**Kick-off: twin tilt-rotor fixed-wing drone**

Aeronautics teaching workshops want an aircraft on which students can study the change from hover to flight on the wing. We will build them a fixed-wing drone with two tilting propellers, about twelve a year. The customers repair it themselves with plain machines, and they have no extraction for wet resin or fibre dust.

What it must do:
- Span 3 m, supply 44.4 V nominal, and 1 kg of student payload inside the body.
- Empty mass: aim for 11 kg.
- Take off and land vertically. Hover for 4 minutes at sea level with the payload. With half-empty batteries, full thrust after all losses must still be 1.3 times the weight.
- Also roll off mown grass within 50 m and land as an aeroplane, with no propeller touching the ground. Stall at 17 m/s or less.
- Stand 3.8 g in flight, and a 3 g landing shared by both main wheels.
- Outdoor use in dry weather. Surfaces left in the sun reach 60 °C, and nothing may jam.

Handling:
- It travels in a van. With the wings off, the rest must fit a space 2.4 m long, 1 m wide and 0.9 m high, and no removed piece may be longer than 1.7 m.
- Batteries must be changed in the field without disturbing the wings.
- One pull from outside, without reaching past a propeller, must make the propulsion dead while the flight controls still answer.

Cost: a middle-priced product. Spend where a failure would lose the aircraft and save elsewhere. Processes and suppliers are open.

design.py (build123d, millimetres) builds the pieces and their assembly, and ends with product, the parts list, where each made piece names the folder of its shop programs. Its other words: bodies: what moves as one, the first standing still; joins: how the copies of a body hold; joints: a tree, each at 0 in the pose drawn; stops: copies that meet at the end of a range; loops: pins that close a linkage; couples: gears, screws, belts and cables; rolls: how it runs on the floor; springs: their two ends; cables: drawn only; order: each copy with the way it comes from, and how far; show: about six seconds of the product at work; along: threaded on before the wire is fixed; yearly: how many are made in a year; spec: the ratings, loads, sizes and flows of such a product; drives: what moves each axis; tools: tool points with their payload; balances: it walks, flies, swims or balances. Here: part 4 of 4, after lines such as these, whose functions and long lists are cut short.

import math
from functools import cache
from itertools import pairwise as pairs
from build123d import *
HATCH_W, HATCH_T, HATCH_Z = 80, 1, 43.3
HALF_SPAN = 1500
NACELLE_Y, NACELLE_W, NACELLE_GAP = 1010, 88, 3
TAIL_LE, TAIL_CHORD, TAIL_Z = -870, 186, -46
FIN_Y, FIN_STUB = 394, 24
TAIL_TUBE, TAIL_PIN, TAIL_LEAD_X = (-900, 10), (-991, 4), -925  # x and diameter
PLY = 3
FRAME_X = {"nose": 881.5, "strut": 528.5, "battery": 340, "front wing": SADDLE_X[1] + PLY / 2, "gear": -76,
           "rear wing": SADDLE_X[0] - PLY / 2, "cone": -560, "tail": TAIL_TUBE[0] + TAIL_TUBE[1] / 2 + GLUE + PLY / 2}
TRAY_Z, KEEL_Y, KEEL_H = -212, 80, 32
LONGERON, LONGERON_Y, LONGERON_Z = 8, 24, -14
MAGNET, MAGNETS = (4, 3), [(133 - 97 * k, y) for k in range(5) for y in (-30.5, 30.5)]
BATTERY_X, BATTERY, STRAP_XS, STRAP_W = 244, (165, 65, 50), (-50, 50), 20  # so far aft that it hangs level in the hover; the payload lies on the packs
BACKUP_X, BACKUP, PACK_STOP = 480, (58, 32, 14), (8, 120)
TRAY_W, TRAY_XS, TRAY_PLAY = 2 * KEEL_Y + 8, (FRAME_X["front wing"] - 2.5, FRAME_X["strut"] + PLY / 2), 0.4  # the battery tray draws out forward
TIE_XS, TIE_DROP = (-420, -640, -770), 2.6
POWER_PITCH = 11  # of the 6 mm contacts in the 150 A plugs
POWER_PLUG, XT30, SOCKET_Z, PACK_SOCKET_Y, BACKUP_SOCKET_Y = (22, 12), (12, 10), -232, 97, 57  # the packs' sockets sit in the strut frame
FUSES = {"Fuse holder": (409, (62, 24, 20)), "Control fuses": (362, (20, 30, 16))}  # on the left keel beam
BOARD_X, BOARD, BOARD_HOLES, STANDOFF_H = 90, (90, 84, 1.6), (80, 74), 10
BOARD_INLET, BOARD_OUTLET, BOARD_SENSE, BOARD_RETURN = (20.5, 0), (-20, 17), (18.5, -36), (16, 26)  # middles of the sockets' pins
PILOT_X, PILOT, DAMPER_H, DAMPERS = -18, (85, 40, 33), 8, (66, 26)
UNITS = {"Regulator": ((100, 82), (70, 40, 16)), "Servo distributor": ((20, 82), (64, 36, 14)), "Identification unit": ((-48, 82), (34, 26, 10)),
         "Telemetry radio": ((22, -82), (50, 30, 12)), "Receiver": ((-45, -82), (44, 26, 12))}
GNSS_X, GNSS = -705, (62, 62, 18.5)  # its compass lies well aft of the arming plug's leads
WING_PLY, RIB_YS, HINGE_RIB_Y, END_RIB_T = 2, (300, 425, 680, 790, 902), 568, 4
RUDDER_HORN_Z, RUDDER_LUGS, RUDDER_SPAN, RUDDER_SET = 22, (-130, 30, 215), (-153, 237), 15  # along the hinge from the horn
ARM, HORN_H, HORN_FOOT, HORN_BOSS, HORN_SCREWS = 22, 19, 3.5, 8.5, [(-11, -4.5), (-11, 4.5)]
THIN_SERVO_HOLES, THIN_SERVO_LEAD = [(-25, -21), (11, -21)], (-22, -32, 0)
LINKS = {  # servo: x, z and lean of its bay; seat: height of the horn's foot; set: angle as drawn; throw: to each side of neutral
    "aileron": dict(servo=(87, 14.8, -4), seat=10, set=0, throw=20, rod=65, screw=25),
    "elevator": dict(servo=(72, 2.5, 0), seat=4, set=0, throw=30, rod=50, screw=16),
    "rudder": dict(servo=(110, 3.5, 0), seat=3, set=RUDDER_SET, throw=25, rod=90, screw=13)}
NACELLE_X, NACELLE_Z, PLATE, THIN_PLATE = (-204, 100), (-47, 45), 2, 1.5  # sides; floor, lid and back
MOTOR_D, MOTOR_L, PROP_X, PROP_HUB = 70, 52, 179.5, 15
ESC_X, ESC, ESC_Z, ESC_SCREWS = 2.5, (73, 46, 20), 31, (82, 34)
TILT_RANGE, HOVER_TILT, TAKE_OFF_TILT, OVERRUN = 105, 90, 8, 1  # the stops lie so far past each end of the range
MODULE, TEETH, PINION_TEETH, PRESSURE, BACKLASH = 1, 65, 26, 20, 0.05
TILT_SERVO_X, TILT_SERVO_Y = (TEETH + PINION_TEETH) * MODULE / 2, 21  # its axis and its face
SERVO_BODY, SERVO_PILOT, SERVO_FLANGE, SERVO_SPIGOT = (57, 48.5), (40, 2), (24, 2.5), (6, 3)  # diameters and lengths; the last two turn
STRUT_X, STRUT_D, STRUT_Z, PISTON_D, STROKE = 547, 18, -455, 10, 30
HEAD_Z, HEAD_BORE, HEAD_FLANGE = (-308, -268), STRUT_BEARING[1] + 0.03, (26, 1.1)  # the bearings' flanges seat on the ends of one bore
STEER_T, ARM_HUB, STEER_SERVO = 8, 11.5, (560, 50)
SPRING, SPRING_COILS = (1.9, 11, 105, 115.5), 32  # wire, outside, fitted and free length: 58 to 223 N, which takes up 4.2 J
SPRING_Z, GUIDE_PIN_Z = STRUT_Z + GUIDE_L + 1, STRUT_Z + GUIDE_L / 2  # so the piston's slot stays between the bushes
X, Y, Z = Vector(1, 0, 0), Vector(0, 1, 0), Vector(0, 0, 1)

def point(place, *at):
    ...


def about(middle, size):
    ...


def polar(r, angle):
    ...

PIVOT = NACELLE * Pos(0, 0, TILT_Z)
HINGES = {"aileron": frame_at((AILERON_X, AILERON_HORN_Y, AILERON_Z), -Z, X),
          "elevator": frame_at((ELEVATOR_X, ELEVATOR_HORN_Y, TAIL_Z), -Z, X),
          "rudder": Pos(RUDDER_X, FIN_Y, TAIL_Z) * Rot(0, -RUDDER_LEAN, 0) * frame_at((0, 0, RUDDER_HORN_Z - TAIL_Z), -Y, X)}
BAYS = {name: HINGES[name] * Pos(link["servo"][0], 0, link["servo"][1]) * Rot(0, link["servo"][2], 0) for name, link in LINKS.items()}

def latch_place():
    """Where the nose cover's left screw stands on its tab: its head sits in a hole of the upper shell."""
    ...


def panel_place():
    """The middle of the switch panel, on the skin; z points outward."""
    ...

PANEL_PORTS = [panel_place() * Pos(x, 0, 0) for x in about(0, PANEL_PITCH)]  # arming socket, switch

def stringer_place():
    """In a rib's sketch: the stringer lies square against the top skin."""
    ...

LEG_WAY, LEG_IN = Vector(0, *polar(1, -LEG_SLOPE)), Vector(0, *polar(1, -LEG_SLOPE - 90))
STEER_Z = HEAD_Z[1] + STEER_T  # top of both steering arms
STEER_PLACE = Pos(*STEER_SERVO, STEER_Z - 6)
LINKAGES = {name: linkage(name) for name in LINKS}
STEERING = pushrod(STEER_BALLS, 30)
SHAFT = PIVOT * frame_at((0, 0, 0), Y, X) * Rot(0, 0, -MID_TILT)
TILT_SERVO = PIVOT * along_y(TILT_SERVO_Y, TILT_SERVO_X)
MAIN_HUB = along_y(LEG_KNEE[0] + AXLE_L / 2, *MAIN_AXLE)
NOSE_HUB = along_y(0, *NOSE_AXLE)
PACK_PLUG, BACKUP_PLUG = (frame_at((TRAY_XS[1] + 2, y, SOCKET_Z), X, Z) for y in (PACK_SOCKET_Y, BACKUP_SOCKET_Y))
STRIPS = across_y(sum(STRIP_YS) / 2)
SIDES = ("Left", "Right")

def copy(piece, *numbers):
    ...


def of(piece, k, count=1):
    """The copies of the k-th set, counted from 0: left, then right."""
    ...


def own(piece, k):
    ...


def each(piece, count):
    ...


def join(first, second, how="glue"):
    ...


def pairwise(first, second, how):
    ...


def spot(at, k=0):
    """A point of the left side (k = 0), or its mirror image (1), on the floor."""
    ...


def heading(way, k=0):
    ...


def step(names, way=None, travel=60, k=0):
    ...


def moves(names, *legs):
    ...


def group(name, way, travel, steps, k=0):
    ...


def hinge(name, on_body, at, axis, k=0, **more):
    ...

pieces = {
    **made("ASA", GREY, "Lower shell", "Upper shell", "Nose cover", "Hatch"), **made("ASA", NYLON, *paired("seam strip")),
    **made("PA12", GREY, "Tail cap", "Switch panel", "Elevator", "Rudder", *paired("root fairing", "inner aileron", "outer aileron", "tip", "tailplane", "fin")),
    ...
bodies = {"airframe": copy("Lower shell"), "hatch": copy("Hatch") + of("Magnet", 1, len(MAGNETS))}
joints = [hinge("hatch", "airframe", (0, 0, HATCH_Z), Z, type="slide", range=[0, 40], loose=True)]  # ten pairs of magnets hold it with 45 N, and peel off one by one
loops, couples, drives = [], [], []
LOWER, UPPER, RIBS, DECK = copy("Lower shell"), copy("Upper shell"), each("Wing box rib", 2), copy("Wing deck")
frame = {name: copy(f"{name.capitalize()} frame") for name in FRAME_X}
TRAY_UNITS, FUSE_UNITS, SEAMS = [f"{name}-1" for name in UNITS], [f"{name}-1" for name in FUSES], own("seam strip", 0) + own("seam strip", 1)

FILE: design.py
# Glue is epoxy; on the seam strips it is solvent cement, under the electronics it is foam tape, on bearing rings and keys retaining compound, and on the hinge wires one drop that heat lets go
# Screws in tapped metal get thread lock; the nuts have nylon inserts or are jam nuts.
joins = [
    *join(LOWER, [*UPPER, *copy("Tail cap"), *(f for name in FRAME_X for f in frame[name])]),
    *join(UPPER, [*copy("Tail cap"), *(f for name in FRAME_X if name != "nose" for f in frame[name])]),
    *join(SEAMS, LOWER + UPPER), *join(copy("Switch panel"), UPPER + copy("Arming socket")),
    *join(copy("Nose cover"), copy("Nose collar") + copy("Nose former")), *join(copy("Nose pin"), copy("Nose former")),
    *join(each("Insert", 2), copy("Nose collar"), "press"),
    *join(each("Keel beam", 2), frame["strut"] + frame["battery"] + frame["front wing"] + frame["gear"] + copy("Avionics tray")), *join(FUSE_UNITS, copy("Keel beam")),
    *join(copy("Battery tray"), each("Pack stop", 2) + copy("Tray handle") + copy("Backup pack")), *join(copy("Tray nut"), frame["strut"], "press"),
    *join(each("Longeron", 2), frame["rear wing"] + frame["cone"] + frame["tail"] + copy("Aerial shelf")),
    *join(each("Gear beam", 2), frame["gear"] + frame["rear wing"]),
    *join(each("Strut brace", 2), frame["strut"] + frame["battery"] + copy("Strut doubler")), *join(copy("Strut doubler"), frame["strut"]),
    *join(RIBS, frame["front wing"] + frame["rear wing"] + DECK + copy("Joiner sleeve")), *pairwise(each("Wing socket", 2), RIBS, "glue"),
    *join(of("Magnet", 0, len(MAGNETS)), DECK), *join(of("Magnet", 1, len(MAGNETS)), copy("Hatch")),
    *join(copy("Avionics tray"), TRAY_UNITS + each("Damper", 4)), *join(copy("Autopilot"), each("Damper", 4)),
    *join(copy("Satellite receiver"), copy("Aerial shelf")), *join(copy("Backup plug"), copy("Backup socket"), "press"),
    *join(each("Battery socket", 2) + copy("Backup socket"), frame["strut"]), *pairwise(each("Battery plug", 2), each("Battery socket", 2), "press"),
    *(j for k in (0, 1) for j in join(of("Cable tie", k, len(TIE_XS)), of("Longeron", k), "tie")),
    *join(each("Battery strap", 2), each("Battery pack", 2) + copy("Battery tray"), "tie"),
    *join(copy("Wing joiner"), copy("Joiner sleeve")), *join(copy("Tail tube"), frame["tail"]), *join(copy("Tail pin"), copy("Tail cap")),
    *join(each("Strut bearing outer ring", 2), copy("Steering head")), *join(each("Strut bearing inner ring", 2), copy("Strut")),
    *join(copy("Strut pin") + copy("Steering pin") + each("Guide bush", 2), copy("Strut"), "press"),
]


def control(name, k):
    """Bodies, joints and drive of one control surface; gives the steps that fit its horn and servo, and those that connect them."""
    n, link, parts, bay = 2 * list(LINKS).index(name) + k, LINKS[name], LINKAGES[name], Plane(BAYS[name])
    title, body, axis = name.capitalize(), f"{SIDES[k].lower()} {name}", Plane(HINGES[name]).y_dir
    turn = Vector(-axis.X, axis.Y, -axis.Z) if k else axis
    balls, screws, sockets = of("Link ball", n, 2), of("Link screw", n) + of("Horn link screw", n), of("Link socket", n, 2)
    surface = own("inner aileron", k) + own("outer aileron", k) if name == "aileron" else of(title, k)
    bodies[body] = [*surface, *of("Horn", n), *of(f"{title} horn screw", k, 2), balls[1], screws[1], *of("Link nut", n)]
    bodies[f"{body} servo arm"] = [*of("Thin servo arm", n), balls[0], screws[0]]
    bodies[f"{body} pushrod"] = [*of(f"{title} pushrod", k), *of("Jam nut", n, 2), *sockets]
    joints.extend([hinge(body, "airframe", HINGES[name].position, turn, k, range=[-link["throw"] - link["set"], link["throw"] - link["set"]]),
                   hinge(f"{body} servo arm", "airframe", bay.origin, turn, k),
                   hinge(f"{body} pushrod", body, parts["sockets"][1].position, turn, k)])
    loops.append({"between": [f"{body} pushrod", f"{body} servo arm"], "at": spot(parts["sockets"][0].position, k), "axis": heading(turn)})
    lever = (link["seat"] + HORN_H) / ARM  # the servo stalls at 1.5 N m, and gives 0.6 N m continuously
    drives.append({"joint": body, "by": of("Thin servo", n) + of("Thin servo arm", n), "rated": round(0.6 * lever, 2), "peak": round(1.5 * lever, 2), "speed": round(300 / lever)})
    out = Plane(parts["surface"]).z_dir
    return [step(of("Horn", n), out, 40, k), step(of(f"{title} horn screw", k, 2), -out, 40, k),
            step(of("Thin servo", n) + of("Thin servo arm", n), bay.z_dir, 40, k), step(of("Servo screw", n, 2), bay.z_dir, 40, k),
            step(of("Servo cover", n), bay.z_dir, 40, k), step(of("Cover screw", n, 4), bay.z_dir, 40, k),
            *rod_steps(body, of(f"{title} pushrod", k), screws, n, parts, axis, k), step(of("Link nut", n), -axis, 12, k)]

def rod_steps(name, rod, screws, n, parts, axis, k=0):
    steps = [step(rod)]
    for nut, ball, socket, place in zip(*(of(piece, n, 2) for piece in ("Jam nut", "Link ball", "Link socket")), parts["sockets"]):
        steps += [step(names, -Plane(place).x_dir, 30, k) for names in ([nut], [ball, socket])]
    return [*group(f"{name} link", axis, 14, steps, k), step(screws, axis, 18, k)]


def nacelle(k):
    """Steps that build a nacelle on the bench."""
    side = SIDES[k].lower()
    cheeks, sides, formers = of("Cheek", k) + own("outer cheek", k), of("Nacelle side", k, 2), of("Nacelle former", k, 2)
    rings, screws, floor = [of(f"Pivot bearing {which} ring", k, 2) for which in ("inner", "outer")], of("Cheek screw", k, 4), of("Nacelle floor", k)
    joins.extend([*pairwise(rings[1], cheeks, "glue"), *join(sides, formers + floor), *join(formers, floor), *join(formers[1:], of("Nacelle back", k)),
                  *pairwise(sides, cheeks, "glue"), *join(of("Cross sleeve", k, 4), formers[:1]), *join(of("Motor plate", k), formers[:1] + sides + floor)])
    # A mandrel holds the sector wheel in the gearbox until the pivot shaft pushes it out.
    steps = [step(of("Tilt servo", k) + of("Tilt servo output", k)), step(of("Pinion", k), Y, 20, k), step(of("Pinion screw", k, 6), Y, 30, k),
             step(of("Sector wheel", k), Y, 30, k), step(cheeks[1:], Y, 30, k), step(of("Tilt servo screw", k, 4), Y, 30, k),
             step(of("Spacer rod", k, 2), -Y, 30, k), step(cheeks[:1], -Y, 30, k)]
    for i, way in enumerate((-Y, Y)):
        steps += [step([rings[0][i], rings[1][i]], way, 20, k), step(screws[2 * i:2 * i + 2], way, 30, k), step([sides[i]], way, 30, k)]
    return steps + [step(floor, -Z, 30, k),
                    *group(f"{side} front former", Z, 110, [step(formers[:1]), step(of("Cross sleeve", k, 4), X, 20, k)], k),
                    step(formers[1:], Z, 110, k), step(of("Nacelle back", k), -X, 40, k), step(of("Motor plate", k), X, 30, k),
                    *group(f"{side} motor", X, 40, [step(of("Motor stator", k) + of("Motor rotor", k)), step(of("Motor cross", k), -X, 20, k), step(of("Motor screw", k, 4), -X, 20, k)], k),
                    step(of("Cross screw", k, 4), X, 70, k), *(moves(of(f"Cross {name}", k, 4), (-X, 10.5), (Z, 100)) for name in ("washer", "nut"))]


def wing(k):
    """Bodies, joints and drives of one wing, and the steps that build it."""
    side, slot_way = SIDES[k].lower(), -Plane(SHAFT).x_dir
    tube, fairing, shaft, end_rib = of("Spar tube", k), own("root fairing", k), of("Pivot shaft", k), of("End rib", k)
    plain, spars, skins = of("Wing rib", k, len(RIB_YS)), of("Main spar", k) + of("Rear spar", k), of("Top skin", k) + own("bottom skin", k)
    ribs, strip, stringer = [*plain[:2], *of("Hinge rib", k), *plain[2:]], of("Nose strip", k), of("Stringer", k)
    inserts, tip, ailerons = copy("Insert", 3 + 2 * k, 4 + 2 * k), own("tip", k), own("inner aileron", k) + own("outer aileron", k)
    joins.extend([*join(tube, fairing + ribs + shaft), *join(spars, ribs), *join(skins, fairing + ribs + spars + end_rib), *join(skins[:1], skins[1:]),
                  *join(strip, ribs + skins), *join(stringer, ribs + skins[:1]),
                  *join(fairing, of("Incidence pin", k) + of("Wing plug", k) + of("Aileron wire", k)), *join(inserts, fairing, "press"),
                  *join(own("servo frame", k), skins[1:]), *join(of("Felt ring", k), end_rib), *join(ailerons[:1], ailerons[1:]),
                  *join(of("Wheel key", k) + of("Wing grommet", k) + of("Nacelle grommet", k), shaft),
                  *join(of("Tip tube", k), of("Nacelle side", k, 2)), *join(of("Tip pin", k), tip)])
    counts = {"Pivot bearing outer ring": 2, "Cheek": 1, "Cheek screw": 4, "Tilt servo": 1,
              "Spacer rod": 2, "Tilt servo screw": 4, "Nacelle side": 2, "Nacelle floor": 1, "Nacelle former": 2, "Nacelle back": 1, "Nacelle lid": 1,
              "Lid screw": 4, "Speed controller": 1, "Controller screw": 4, "Motor plate": 1, "Motor cross": 1, "Motor screw": 4, "Cross screw": 4,
              "Cross nut": 4, "Motor stator": 1, "Tip tube": 1, "Tip pin": 1, "Tip screw": 1, "Cross sleeve": 4, "Cross washer": 4}
    tilt, pinion, propeller = (f"{side} {name}" for name in ("tilt", "pinion", "propeller"))
    bodies[tilt] = [c for name, count in counts.items() for c in of(name, k, count)] + tip + own("outer cheek", k)
    bodies[pinion] = of("Pinion", k) + of("Pinion screw", k, 6) + of("Tilt servo output", k)
    bodies[propeller] = of("Motor rotor", k) + own("propeller", k) + of("Propeller washer", k) + of("Propeller nut", k)
    joints.extend([hinge(tilt, "airframe", PIVOT.position, -Y, k, range=[0, TILT_RANGE]), hinge(pinion, tilt, TILT_SERVO.position, -Y, k),
                   hinge(propeller, tilt, (PROP_X, NACELLE_Y, 0), -X if k else X, k)])
    couples.append({"follows": pinion, "drive": tilt, "ratio": TEETH / PINION_TEETH, "between": of("Pinion", k) + of("Sector wheel", k)})
    # The teeth run on dry PTFE lubricant. The servo's driver limits torque and speed to the figures below; without power the nacelle sinks onto its cruise stop.
    # For service: lid and tip come off, and one screw frees the shaft's cap; the nacelle slides off, and wheel and servo lift out.
    drives.extend([{"joint": tilt, "by": of("Tilt servo", k) + of("Tilt servo output", k), "rated": 12, "peak": 24, "speed": 360},
                   {"joint": propeller, "by": of("Motor stator", k) + of("Motor rotor", k), "rated": 2.2, "peak": 3.1, "speed": 8500 * 6}])
    return [step(fairing), step(inserts, Z, 7, k), step(of("Incidence pin", k), -Y, 40, k), step(of("Wing plug", k), -Y, 40, k), step(tube, Y, 160, k),
            *(step([rib], Y, 700, k) for rib in ribs), step(spars[:1], Z, 70, k), step(spars[1:], -X, 40, k), step(strip, X, 20, k), step(stringer, Plane(STRIPS * stringer_place()).y_dir, 20, k),
            step(shaft, Y, 70, k), step(of("Wing grommet", k), slot_way, 9, k),
            step(end_rib, Y, 120, k), step(of("Flange screw", k, 4), Y, 110, k), step(of("Felt ring", k), Y, 110, k),
            *group(f"{side} bottom skin", -Z, 60, [step(skins[1:]), step(own("servo frame", k), Z, 40, k)], k), step(skins[:1], Z, 60, k),
            *group(f"{side} aileron", -X, 40, [step(ailerons[:1]), step(ailerons[1:], Y, 30, k)], k), step(of("Aileron wire", k), Y, 820, k), *control("aileron", k),
            step(of("Wheel key", k), slot_way, 9, k), *group(f"{side} nacelle", Y, 110, nacelle(k), k), step(of("Shaft cap", k), Y, 30, k), step(of("Shaft screw", k), Y, 30, k),
            step(of("Nacelle grommet", k), slot_way, 9, k),
            *group(f"{side} lid", Z, 40, [step(of("Nacelle lid", k)), step(of("Speed controller", k), -Z, 30, k), step(of("Controller screw", k, 4), Z, 20, k)], k),
            step(of("Lid screw", k, 4), Z, 20, k), step(of("Tip tube", k), Y, 110, k),
            *group(f"{side} tip", Y, 320, [step(tip), step(of("Tip pin", k), -Y, 20, k)], k), step(of("Tip screw", k), -Z, 40, k)]


def tail(k):
    """Steps that fit one half of the tail."""
    plane, fin, out = own("tailplane", k), own("fin", k), Plane(HINGES["rudder"])
    joins.extend([*join(plane, copy("Tail tube") + copy("Tail pin") + UPPER + fin), *join(fin, copy("Tail tube") + of("Elevator wire", k) + of("Rudder wire", k))])
    return [step(plane, Y, 370, k), step(of("Elevator", k), -X, 40, k), step(fin, Y, 60, k), step(of("Elevator wire", k), Y, 350, k), *control("elevator", k),
            step(of("Rudder", k), -out.x_dir, 30, k), step(of("Rudder wire", k), -out.y_dir, 400, k), *control("rudder", k)]


def wheel(k):
    """Hub and tyre, and the bush in them, are put together."""
    return [step(of("Wheel hub", k) + of("Tyre", k)), step(of("Axle bush", k), Y, 40)]


def main_leg(k):
    name = f"{SIDES[k].lower()} wheel"
    bodies[name] = of("Wheel hub", k) + of("Tyre", k)
    joints.append(hinge(name, "airframe", MAIN_HUB.position, Y, k))
    return [step(own("main leg", k), LEG_WAY, 110, k), step(of("Leg bolt", k, 4), -LEG_IN, 14, k), *group(name, Y, 40, wheel(k), k),
            step(of("Axle washer", k), Y, 20, k), step(of("Axle bolt", k), Y, 50, k), step(of("Axle nut", k), -Y, 14, k)]


def nose_leg():
    balls, screws, sockets = of("Link ball", 6, 2), copy("Link screw", 7, 8), of("Link socket", 6, 2)
    fork = copy("Piston") + copy("Knuckle") + each("Fork plate", 2) + each("Fork bolt", 2) + each("Fork nut", 2)
    bodies.update({"steering": [*copy("Strut"), *copy("Steering arm"), *copy("Strut pin"), *copy("Steering pin"), *each("Strut bearing inner ring", 2), *copy("Strut spring"),
                                *copy("Spring plug"), *each("Guide bush", 2), balls[1], screws[1]],
                   "steering servo arm": [*copy("Steering servo arm"), balls[0], screws[0]], "steering pushrod": copy("Steering pushrod") + of("Jam nut", 6, 2) + sockets,
                   "piston": fork + of("Axle bush", 2) + of("Axle bolt", 2) + of("Axle nut", 2), "nose wheel": of("Wheel hub", 2) + of("Tyre", 2)})
    joints.extend([hinge("steering", "airframe", (STRUT_X, 0, HEAD_Z[0]), Z, range=[-30, 30]), hinge("steering servo arm", "airframe", STEER_PLACE.position, Z),
                   hinge("steering pushrod", "steering", STEERING["sockets"][1].position, Z),
                   hinge("piston", "steering", (STRUT_X, 0, STRUT_Z), Z, type="slide", range=[0, STROKE]), hinge("nose wheel", "piston", NOSE_HUB.position, Y)])
    loops.append({"between": ["steering pushrod", "steering servo arm"], "at": spot(STEERING["sockets"][0].position), "axis": heading(Z)})
    drives.append({"joint": "steering", "by": copy("Steering servo") + copy("Steering servo arm"), "rated": 0.8, "peak": 2, "speed": 200})
    return [*group("nose leg", -Z, 90, [step(copy("Strut")), step(copy("Guide bush"), -Z, 110), step(copy("Guide bush", 2), -Z, 20), step(copy("Piston"), -Z, 110), step(copy("Strut pin"), Y, 30),
                                        step(copy("Knuckle"), -Z, 40), step(of("Fork plate", 0), Y, 20), *group("nose wheel", -Y, 50, wheel(2)), step(of("Fork plate", 1), -Y, 20),
                                        step(each("Fork bolt", 2) + of("Axle bolt", 2), Y, 50), step(each("Fork nut", 2) + of("Axle nut", 2), -Y, 20)]),
            step(copy("Steering arm"), Z, 30), step(copy("Strut spring"), Z, 120), step(copy("Spring plug"), Z, 20), step(copy("Steering pin"), -Y, 30),
            *rod_steps("steering", copy("Steering pushrod"), screws, 6, STEERING, Z)]


skeleton = [
    step(frame["rear wing"]),
    *group("gear mount", X, 30, [step(copy("Gear bracket")), step(each("Gear beam", 2), Z, 20), step(copy("Gear bracket", 2), -Z, 20),
                                 step(each("Gear washer", 4), Z, 60), step(each("Gear bolt", 4), Z, 60)]),
    step(frame["gear"], X, 30),
    *group("wing box", X, 30, [step(DECK), step(of("Magnet", 0, len(MAGNETS)), Z, 10), step(RIBS[:1], Y, 20), step(RIBS[1:], -Y, 20), step(copy("Joiner sleeve"), Y, 100),
                               step(of("Wing socket", 0), Y, 30), step(of("Wing socket", 1), -Y, 30)]),
    step(frame["front wing"], X, 30), step(each("Keel beam", 2), X, 250),
    step(frame["battery"], X, 220), step(each("Strut brace", 2), X, 30), step(frame["strut"], X, 30), step(copy("Strut doubler"), -X, 30),
    step(copy("Tray nut"), -X, 20), step(each("Battery socket", 2) + copy("Backup socket"), X, 30), step(FUSE_UNITS, Y, 30),
    {"group": "avionics", "steps": [step(copy("Avionics tray")), step(each("Board standoff", 4), Z, 20), step(of("Board screw", 1, 4), -Z, 20), step(copy("Distribution board"), Z, 20),
                                    step(each("Board screw", 4), Z, 20), step(each("Damper", 4), Z, 20), step(copy("Autopilot"), Z, 40), step(TRAY_UNITS, Z, 60)]},
    moves(["@avionics"], (Z, 6), (Y, 290)),
    step(each("Longeron", 2), -X, 30), step(frame["cone"], -X, 360), step(frame["tail"], -X, 30), step(copy("Aerial shelf"), Z, 70), step(copy("Satellite receiver"), Z, 70),
    {"put": each("Cable tie", 2 * len(TIE_XS)), "in_place": "tied"},
    *group("steering head", X, 40, [step(copy("Steering head")), step(copy("Strut bearing inner ring") + copy("Strut bearing outer ring"), -Z, 20),
                                    step(copy("Strut bearing inner ring", 2) + copy("Strut bearing outer ring", 2), Z, 30),
                                    step(copy("Steering servo") + copy("Steering servo arm"), Z, 60), step(each("Steering servo screw", 4), Z, 40)]),
    step(each("Head screw", 4), X, 90), step(each("Head washer", 4), -X, 20), step(each("Head nut", 4), -X, 20)]

FLANK_OUT = Plane(panel_place()).z_dir
# The leads are no steps of their own: they are pulled in, with their ties and grommets, before each shell, skin or lid is closed
order = [
    step(LOWER), moves(SEAMS[:1], (-Y, 12), (Z, 60)), moves(SEAMS[1:], (Y, 12), (Z, 60)), step(frame["nose"], Z, 100), step(copy("Tail cap"), Z, 60), *group("skeleton", Z, 300, skeleton), *main_leg(0), *main_leg(1), *nose_leg(),
    *group("upper shell", Z, 280, [step(UPPER), step(copy("Switch panel"), -FLANK_OUT, 20), step(copy("Arming socket") + copy("Arming plug"), FLANK_OUT, 30),
                                   step(copy("Control switch"), -FLANK_OUT, 30), step(copy("Switch nut"), FLANK_OUT, 20)]),
    step(copy("Tail tube"), Y, 500), step(copy("Tail pin"), Y, 170), *tail(0), *tail(1), step(copy("Wing joiner"), Y, 460),
    *group("left wing", Y, 300, wing(0)), *group("right wing", Y, 300, wing(1), 1), step(each("Wing bolt", 4), Z, 30),
    {"group": "battery tray", "steps": [step(copy("Battery tray")), step(each("Pack stop", 2) + copy("Backup pack"), Z, 30), step(copy("Tray handle"), X, 30),
                                        step(each("Battery pack", 2), Z, 30), {"put": each("Battery strap", 2), "in_place": "tied"}]},
    moves(["@battery tray"], (X, 435), (Z, 260)), step(copy("Tray screw"), X, 20), moves(each("Battery plug", 2) + copy("Backup plug"), (X, 60), (Z, 260)),
    *group("hatch", Z, 30, [step(copy("Hatch")), step(of("Magnet", 1, len(MAGNETS)), -Z, 10)]),
    *group("nose cover", X, 450, [step(copy("Nose cover")), step(copy("Nose former"), -X, 340), step(copy("Nose pin"), -X, 340), step(copy("Nose collar"), -X, 40),
                                  *(step(of("Insert", k), Plane(latch_place()).z_dir, 20, k) for k in (0, 1))]),
    *(step(of("Nose cover screw", k), Plane(latch_place()).z_dir, 20, k) for k in (0, 1)),
    step(own("propeller", 0) + own("propeller", 1), X, 60), step(each("Propeller washer", 2), X, 40), step(each("Propeller nut", 2), X, 40)]


# ---------------------------------------------------------------- harness

RED, DARK, LEAD = "red rubber", "black rubber", "#c06a20 plastic"
MAIN_D, WING_D, LEAD_D, TILT_LEAD_D = 6, 4.2, 2.6, 3.6  # 8 and 4 mm2 silicone wire; leads with cores of 0.25 and 0.75 mm2
PILOT_REAR, PILOT_FRONT, PILOT_Z, BOARD_Z = PILOT_X - 34, PILOT_X + 34, TRAY_Z + DAMPER_H + 9, TRAY_Z + STANDOFF_H + BOARD[2]
PACK_X, SOCKET_Y, ESC_LEAD_Z = BATTERY_X + BATTERY[0] / 2, HATCH_W / 2 - 12, ESC_Z + 3.5


def cable(d, finish, corners, k=0, tilts_from=None):
    """A cable along straight runs with rounded corners; from the corner numbered tilts_from it lies in the nacelle."""
    corners, through = [Vector(c) for c in corners], []
    ways = [(b - a).normalized() for a, b in zip(corners, corners[1:])]
    for i, corner in enumerate(corners):
        body = "airframe" if tilts_from is None or i < tilts_from else f"{SIDES[k].lower()} tilt"
        before, after = ways[max(i - 1, 0)], ways[min(i, len(ways) - 1)]
        setback = 3.3 * d * math.tan(math.radians(before.get_angle(after)) / 2)
        ends = [(corner - before * setback, before), (corner + after * setback, after)] if setback > 0.01 else [(corner, after)]
        through += [[body, spot(at, k), heading(way, k)] for at, way in ends]
    return {"d": d, "finish": finish, "through": through}


def terminal(unit, dx=0, dy=0):
    (x, y), size = UNITS[unit]
    return x + dx, y + dy, TRAY_Z + size[2]


def outlet(n, k=0):
    """Output n of the servo distributor, for a cable that is drawn on the left and mirrored if k."""
    x, y, z = terminal("Servo distributor", 6 * n - 26, -9 if k else 9)
    return x, -y if k else y, z


def above(at, z):
    return (*at[:2], z)


def bridge(d, finish, start, end, z):
    return cable(d, finish, [start, (*start[:2], z), (*end[:2], z), end])


def wing_cables(k):
    def to_nacelle(d, finish, x, lane, entry, leave, rest):
        """From the wing's plug, through the pivot shaft in a lane (x, y) of its bore, to a slack loop in the nacelle."""
        along = [point(SHAFT, *at) for at in ((lane[0] - 5.5 * d, lane[1], entry), (*lane, entry), (*lane, leave), (-27, lane[1], leave))]
        return cable(d, finish, [(x, HATCH_W / 2 + 12, 0), (x, RIB_YS[-1] + 4, 0), (x, along[0].Y, along[0].Z + 6), *along, *rest], k, 7)

    def to_controller(y, x):
        y += NACELLE_Y
        return [(x + 36, y, 2), (x, y, 2), (x, y, ESC_LEAD_Z), (ESC_X - ESC[0] / 2, y, ESC_LEAD_Z)]

    def servo(y, angle):
        x, z = polar(SERVO_BODY[0] / 2, angle)
        return point(PIVOT, TILT_SERVO_X + x, y, z)

    lead, signal, supply = point(BAYS["aileron"], *THIN_SERVO_LEAD), servo(8, 140), servo(0, -140)
    found = [to_nacelle(LEAD_D, LEAD, -58, (-3.4, 2), -74, -24, to_controller(-20, -90)),
             to_nacelle(TILT_LEAD_D, LEAD, -62, (-3.4, -1.3), -80, -25, [(-55, NACELLE_Y - 27, 6), (-122, NACELLE_Y - 27, 6), (-122, signal.Y, signal.Z), signal]),
             cable(LEAD_D, DARK, [(ESC_X - ESC[0] / 2, NACELLE_Y, ESC_LEAD_Z), (-64, NACELLE_Y, ESC_LEAD_Z), (-64, NACELLE_Y, supply.Z), supply], k, 0),
             cable(LEAD_D, LEAD, [(-68, HATCH_W / 2 + 12, 0), (-68, 400, 0), (-104, 460, 0), (-104, lead.Y, lead.Z + 2.4), lead], k),
             cable(4, LEAD, [(-64, SOCKET_Y, 0), (-64, 13, 0), (-64, 13, -143 + 5 * k), above(outlet(0, k), -160), outlet(0, k)], k)]
    for finish, x, side, y in ((RED, -44, -1, -8), (DARK, -50, 1, -14)):
        pin = BOARD_X + BOARD_OUTLET[0], BOARD_OUTLET[1] + side * POWER_PITCH / 2
        found += [cable(WING_D, finish, [(*pin, BOARD_Z), (*pin, -110 - 3 * side), (x, 13, -110 - 3 * side), (x, 13, 0), (x, SOCKET_Y, 0)], k),
                  to_nacelle(WING_D, finish, x, (2, 2.2 * side), -87 + 2 * side, -20.5 - 2 * side, to_controller(y, -90))]
    for y in (NACELLE_Y + 4.4 * n for n in (-1, 0, 1)):
        found.append(cable(WING_D, DARK, [(ESC_X + ESC[0] / 2, y, ESC_LEAD_Z), (66, y, ESC_LEAD_Z), (86, y, 0), (NACELLE_X[1], y, 0)], k, 0))
    return found


def tail_cables(k):
    def to_tail(n, y, x, rest):
        under = LONGERON_Y + math.copysign(1.4, y - 6), LONGERON_Z - (LONGERON + TIE_DROP) / 2
        return cable(LEAD_D, LEAD, [outlet(n, k), above(outlet(n, k), -134 + 4 * n), (-100, y, -134 + 4 * n), (-200, y, -130), (TIE_XS[0] + 25, *under), (TIE_XS[-1] - 25, *under),
                                    (-880, y, -64), (x, y, -64), (x, 34, TAIL_Z), *rest], k)

    elevator, rudder = (point(BAYS[name], *THIN_SERVO_LEAD) for name in ("elevator", "rudder"))
    behind, x = point(BAYS["rudder"], THIN_SERVO_LEAD[0] - 27, *THIN_SERVO_LEAD[1:]), TAIL_LEAD_X + 1.6
    return [to_tail(1, 4, x - 3.2, [(x - 3.2, 108, TAIL_Z), (-987, 108, TAIL_Z), (-987, elevator.Y, elevator.Z), elevator]),
            to_tail(2, 7.5, x, [(x, 100, TAIL_Z), (x + 12, 122, TAIL_Z + 4), (x + 12, 190, TAIL_Z + 4), (x, 208, TAIL_Z), (x, FIN_Y - 1, TAIL_Z), (behind.X, FIN_Y - 1, TAIL_Z), behind, rudder])]


def fuselage_cables():
    (fuse_x, (fuse_l, fuse_h, _)), (small_x, (_, small_h, _)), fuse_z = *FUSES.values(), TRAY_Z - PLY - KEEL_H / 2
    inlet, low, high, pole = BOARD_X + BOARD_INLET[0], BOARD_Z + 4, BOARD_Z + 70, POWER_PITCH / 2
    front = lambda y: (PILOT_FRONT, y, PILOT_Z)
    sx, sy = STEER_SERVO[0] + 30, STEER_SERVO[1]
    face, py, by, (minus, plus) = PACK_PLUG.position.X, PACK_SOCKET_Y, BACKUP_SOCKET_Y, about(SOCKET_Z, POWER_PITCH)  # both sockets have minus below
    back, pack_y, rise = face - 20, BATTERY[1] / 2, 44
    pack_lead = lambda z: [(PACK_X, pack_y, z + rise), (face + 62, pack_y, z + rise), (face + 62, py, z), (face + 22, py, z)]
    arming = lambda x, depth: point(PANEL_PORTS[0], x, 0, -depth)
    fuse_top, small_top, tray_edge = fuse_z + fuse_h / 2, fuse_z + small_h / 2, TRAY_W / 2 + 4
    steer, switch, sense = outlet(3, 0), point(PANEL_PORTS[1], 0, 0, -18), (BOARD_X + BOARD_SENSE[0], BOARD_SENSE[1], BOARD_Z)
    return [
        *(cable(MAIN_D, finish, pack_lead(z), k) for k in (0, 1) for finish, z in ((DARK, minus), (RED, plus))),
        # The series link joins the right pack's plus to the left pack's minus
        cable(MAIN_D, RED, [(back, -py, plus), (back - 29, -py, SOCKET_Z + 4), (back - 29, py, SOCKET_Z - 2), (back, py, minus)]),
        cable(MAIN_D, RED, [(back, py, plus), (fuse_x + fuse_l / 2, py, plus)]),
        cable(MAIN_D, RED, [(fuse_x - 24, py, fuse_top), (fuse_x - 24, py, -185), (200, py, -130), arming(pole, 50), arming(pole, 20)]),
        cable(MAIN_D, RED, [arming(-pole, 20), arming(-pole, 68), (inlet, 50, high + 10), (inlet, pole, high + 10), (inlet, pole, BOARD_Z)]),
        cable(MAIN_D, DARK, [(back, -py, minus), (450, -py, minus), (375, -py - 8, low), (230, -py - 8, low), (inlet, -py, high), (inlet, -pole, high), (inlet, -pole, BOARD_Z)]),
        bridge(2.4, RED, (fuse_x + 24, tray_edge, fuse_top), (small_x, tray_edge, small_top), -200),
        # The tilt servos' own feeds, one to each wing
        *(cable(2.4, RED, [(small_x - 7, y, small_top), (small_x - 7, y, -196), (150, y - 7, -90), (60, lane, -90), (-57, lane, -90), (-57, lane, 0), (-57, socket, 0)])
          for y, lane, socket in ((py - 6, 6, SOCKET_Y), (py - 10, -6, -SOCKET_Y))),
        cable(2.4, RED, [(small_x, py - 2, small_top), (small_x, py - 2, -195), (300, py, -177), above(terminal("Regulator", 28, 12), -177), terminal("Regulator", 28, 12)]),
        bridge(2.4, DARK, (BOARD_X + BOARD_RETURN[0], BOARD_RETURN[1], BOARD_Z), terminal("Regulator", 28, -12), -176),
        cable(4.6, RED, [(BACKUP_X + 20, 8, TRAY_Z + BACKUP[2]), (BACKUP_X + 20, 8, -172), (face + 44, 8, -172), (face + 44, by, SOCKET_Z), (face + 14, by, SOCKET_Z)]),
        cable(4.6, RED, [(face - 12, by, SOCKET_Z), (face - 26, by, SOCKET_Z), (470, by, -270), (100, by, -270), (100, by, -170),
                         above(terminal("Regulator", 0, 12), -170), terminal("Regulator", 0, 12)]),
        cable(LEAD_D, LEAD, [switch, switch - Y * 12, (40, 106, -136), above(terminal("Regulator", -14, 12), -136), terminal("Regulator", -14, 12)]),
        bridge(5.4, RED, terminal("Regulator", -28, 6), terminal("Servo distributor", 14, 6), -174), bridge(LEAD_D, LEAD, terminal("Regulator", -20, -12), front(7), -172),
        bridge(4.6, LEAD, terminal("Servo distributor", 22, -9), front(12), -165),
        bridge(LEAD_D, LEAD, terminal("Identification unit", 10), front(3), -146),
        cable(LEAD_D, LEAD, [sense, above(sense, -179), (BOARD_X - 40, sense[1], -179), above(front(-1), -179), front(-1)]),
        bridge(LEAD_D, LEAD, terminal("Telemetry radio", 16), front(-9), -176), bridge(LEAD_D, LEAD, terminal("Receiver", 14), front(-5), -158),
        cable(LEAD_D, LEAD, [(sx, sy, STEER_Z - 38), (sx + 16, sy, STEER_Z - 38), (sx + 16, -by, -276), (120, -by, -276), (steer[0], 44, -270),
                             (steer[0], 44, -180), above(steer, -180), steer]),
        cable(3.4, DARK, [(GNSS_X + GNSS[0] / 2, 0, 2), (-290, 0, 2), (-290, 0, -70), (PILOT_REAR + 2, 0, -70), (PILOT_REAR + 2, 0, PILOT_Z)])]


# Supply rails; the packs give 50.4 V when full
#   44.4 V, 72 A in the hover, 144 A for ten seconds at full thrust: two like 6S packs in series, 125 A fuse, arming plug,
#     distribution board; 8 mm2. Both pack sockets have minus at the key's bevel, so either pack fits either one.
#   44.4 V, 6 A for the regulator and up to 8 A for each tilt servo: from the main fuse's inlet stud, ahead of it and of the arming plug,
#     through a 10 A fuse each; 1.5 mm2. The regulator's minus returns to J5 of the board, the one point where motor and control grounds meet. The ground pin of J4 lies behind 100 ohms,
#     and the controllers' signal inputs are opto-isolated, so no motor current passes the autopilot or a signal lead.
#   7.4 V backup, up to 36 A: its pack rides on the battery tray, has its own XT30 plug, and comes out to be charged. It takes over if that feed fails.
#   7.4 V, 30 A, for 15 A with its seven servos stalled: regulator to the servo distributor, 2 x 2.5 mm2. Each output has its own fuse.
#   5 V, 3 A: regulator to the autopilot, which feeds the receivers, the radio and the identification unit, and sends only signals to the distributor.
#   5 V, 0.5 A: the distribution board's own converter, for its current sensor and its lamp.
# Motors and their drivers
#   Propeller motors, 36 A each in the hover, peak 72 A, sensorless, braked electrically: the controller in each nacelle, by three 4 mm2 phases. Each controller
#     has a 4 mm2 pair from J2 or J3 of the board, on the wing connector's 80 A pins, and a lead from output 1 or 2; both pass through the pivot shaft.
#   Tilt servos, 44.4 V, under 1 A in the hover, peak 8 A, with their own drivers: plus from their own 10 A fuses, by a 15 A pin of the wing connector
#     and a 0.75 mm2 core beside the CAN pair, and minus by a single 0.75 mm2 wire from the controller's terminal. The autopilot's second CAN port commands them, by a twisted pair through the wing's lead and the pivot shaft.
#   Aileron servos, 2 A: outputs 5 and 6, on two of the wing connector's 15 A pins. Their signal, the controller's and the CAN pair take its four signal pins.
#   Elevator and rudder servos, 2 A: outputs 7 to 10, through the tailplane. Steering servo, 3 A: output 11, under the trays.
#     Each of these servos has its own driver and potentiometer.
# Sensors: each tilt servo's absolute encoder gives the nacelle's angle, as the pinion makes less than a turn;
#   satellite receiver on the first CAN port; control receiver, radio and identification unit on serial ports; battery volts and amps from J4 of the board.
# Stop: pulling the arming plug, outside on the left flank and behind the propellers, cuts both motors while the tilt servos and control surfaces stay live.
# The switch beside it turns the regulator off, with its main and its backup input.
cables = [*fuselage_cables(), *wing_cables(0), *wing_cables(1), *tail_cables(0), *tail_cables(1)]


def rotors(tilt, turns, yaw=0):
    """Both nacelles at one angle, or yaw to each side of it, and both propellers after so many turns."""
    return {f"{side.lower()} {name}": angle for side, way in zip(SIDES, (1, -1)) for name, angle in (("tilt", tilt + way * yaw), ("propeller", 360 * turns))}


product = {
    "name": "Twin tilt-rotor fixed-wing drone, 3 m span", "yearly": 12, "balances": True,
    "pieces": pieces, "bodies": bodies, "joins": joins, "joints": joints, "loops": loops, "couples": couples, "drives": drives, "order": order, "cables": cables,
    "stops": [{"joint": "piston", "at": at, "between": ["Piston-1", "Strut pin-1"]} for at in (0, STROKE)],
    "springs": [{"copy": "Strut spring-1", "from": ["piston", spot((STRUT_X, 0, SPRING_Z))], "to": ["steering", spot((STRUT_X, 0, SPRING_Z + SPRING[2]))]}],
    "rolls": {"along": [1, 0, 0], "wheels": [["left wheel", "Tyre-1"], ["right wheel", "Tyre-2"], ["nose wheel", "Tyre-3"]]},
    "tools": [{"on": "Battery tray-1", "at": spot((BATTERY_X, 0, TRAY_Z + BATTERY[2])), "payload_kg": 1}],
    "spec": {"grams": 11000, "size": [None, 2 * HALF_SPAN, None], "volts": 44.4, "use": "outdoor"},
    "show": [
        {"move": rotors(HOVER_TILT, 3), "seconds": 1, "steady": True},
        {"move": rotors(TILT_RANGE, 4), "seconds": 0.3, "steady": True},
        {"move": rotors(2 * HOVER_TILT - TILT_RANGE, 5), "seconds": 0.3, "steady": True},
        {"move": rotors(HOVER_TILT, 6, 12), "seconds": 0.3, "steady": True},
        {"move": rotors(HOVER_TILT, 7, -12), "seconds": 0.3, "steady": True},
        {"move": {"left aileron": 20, "right aileron": -20, "left elevator": 30, "right elevator": 30, "left rudder": 10, "right rudder": -40, "steering": 30,
                  **rotors(45, 10)}, "seconds": 1, "steady": True},
        {"move": {"left aileron": -20, "right aileron": 20, "left elevator": -30, "right elevator": -30, "left rudder": -40, "right rudder": 10, "steering": -30,
                  **rotors(0, 14)}, "seconds": 1.5, "steady": True},
        {"move": {"left aileron": 0, "right aileron": 0, "left elevator": 0, "right elevator": 0, "left rudder": -RUDDER_SET, "right rudder": -RUDDER_SET, "steering": 0,
                  **rotors(TAKE_OFF_TILT, 17)}, "seconds": 1, "steady": True},
        {"move": {**rotors(TAKE_OFF_TILT, 21), "roll": 500}, "seconds": 1.2, "steady": True}],
}
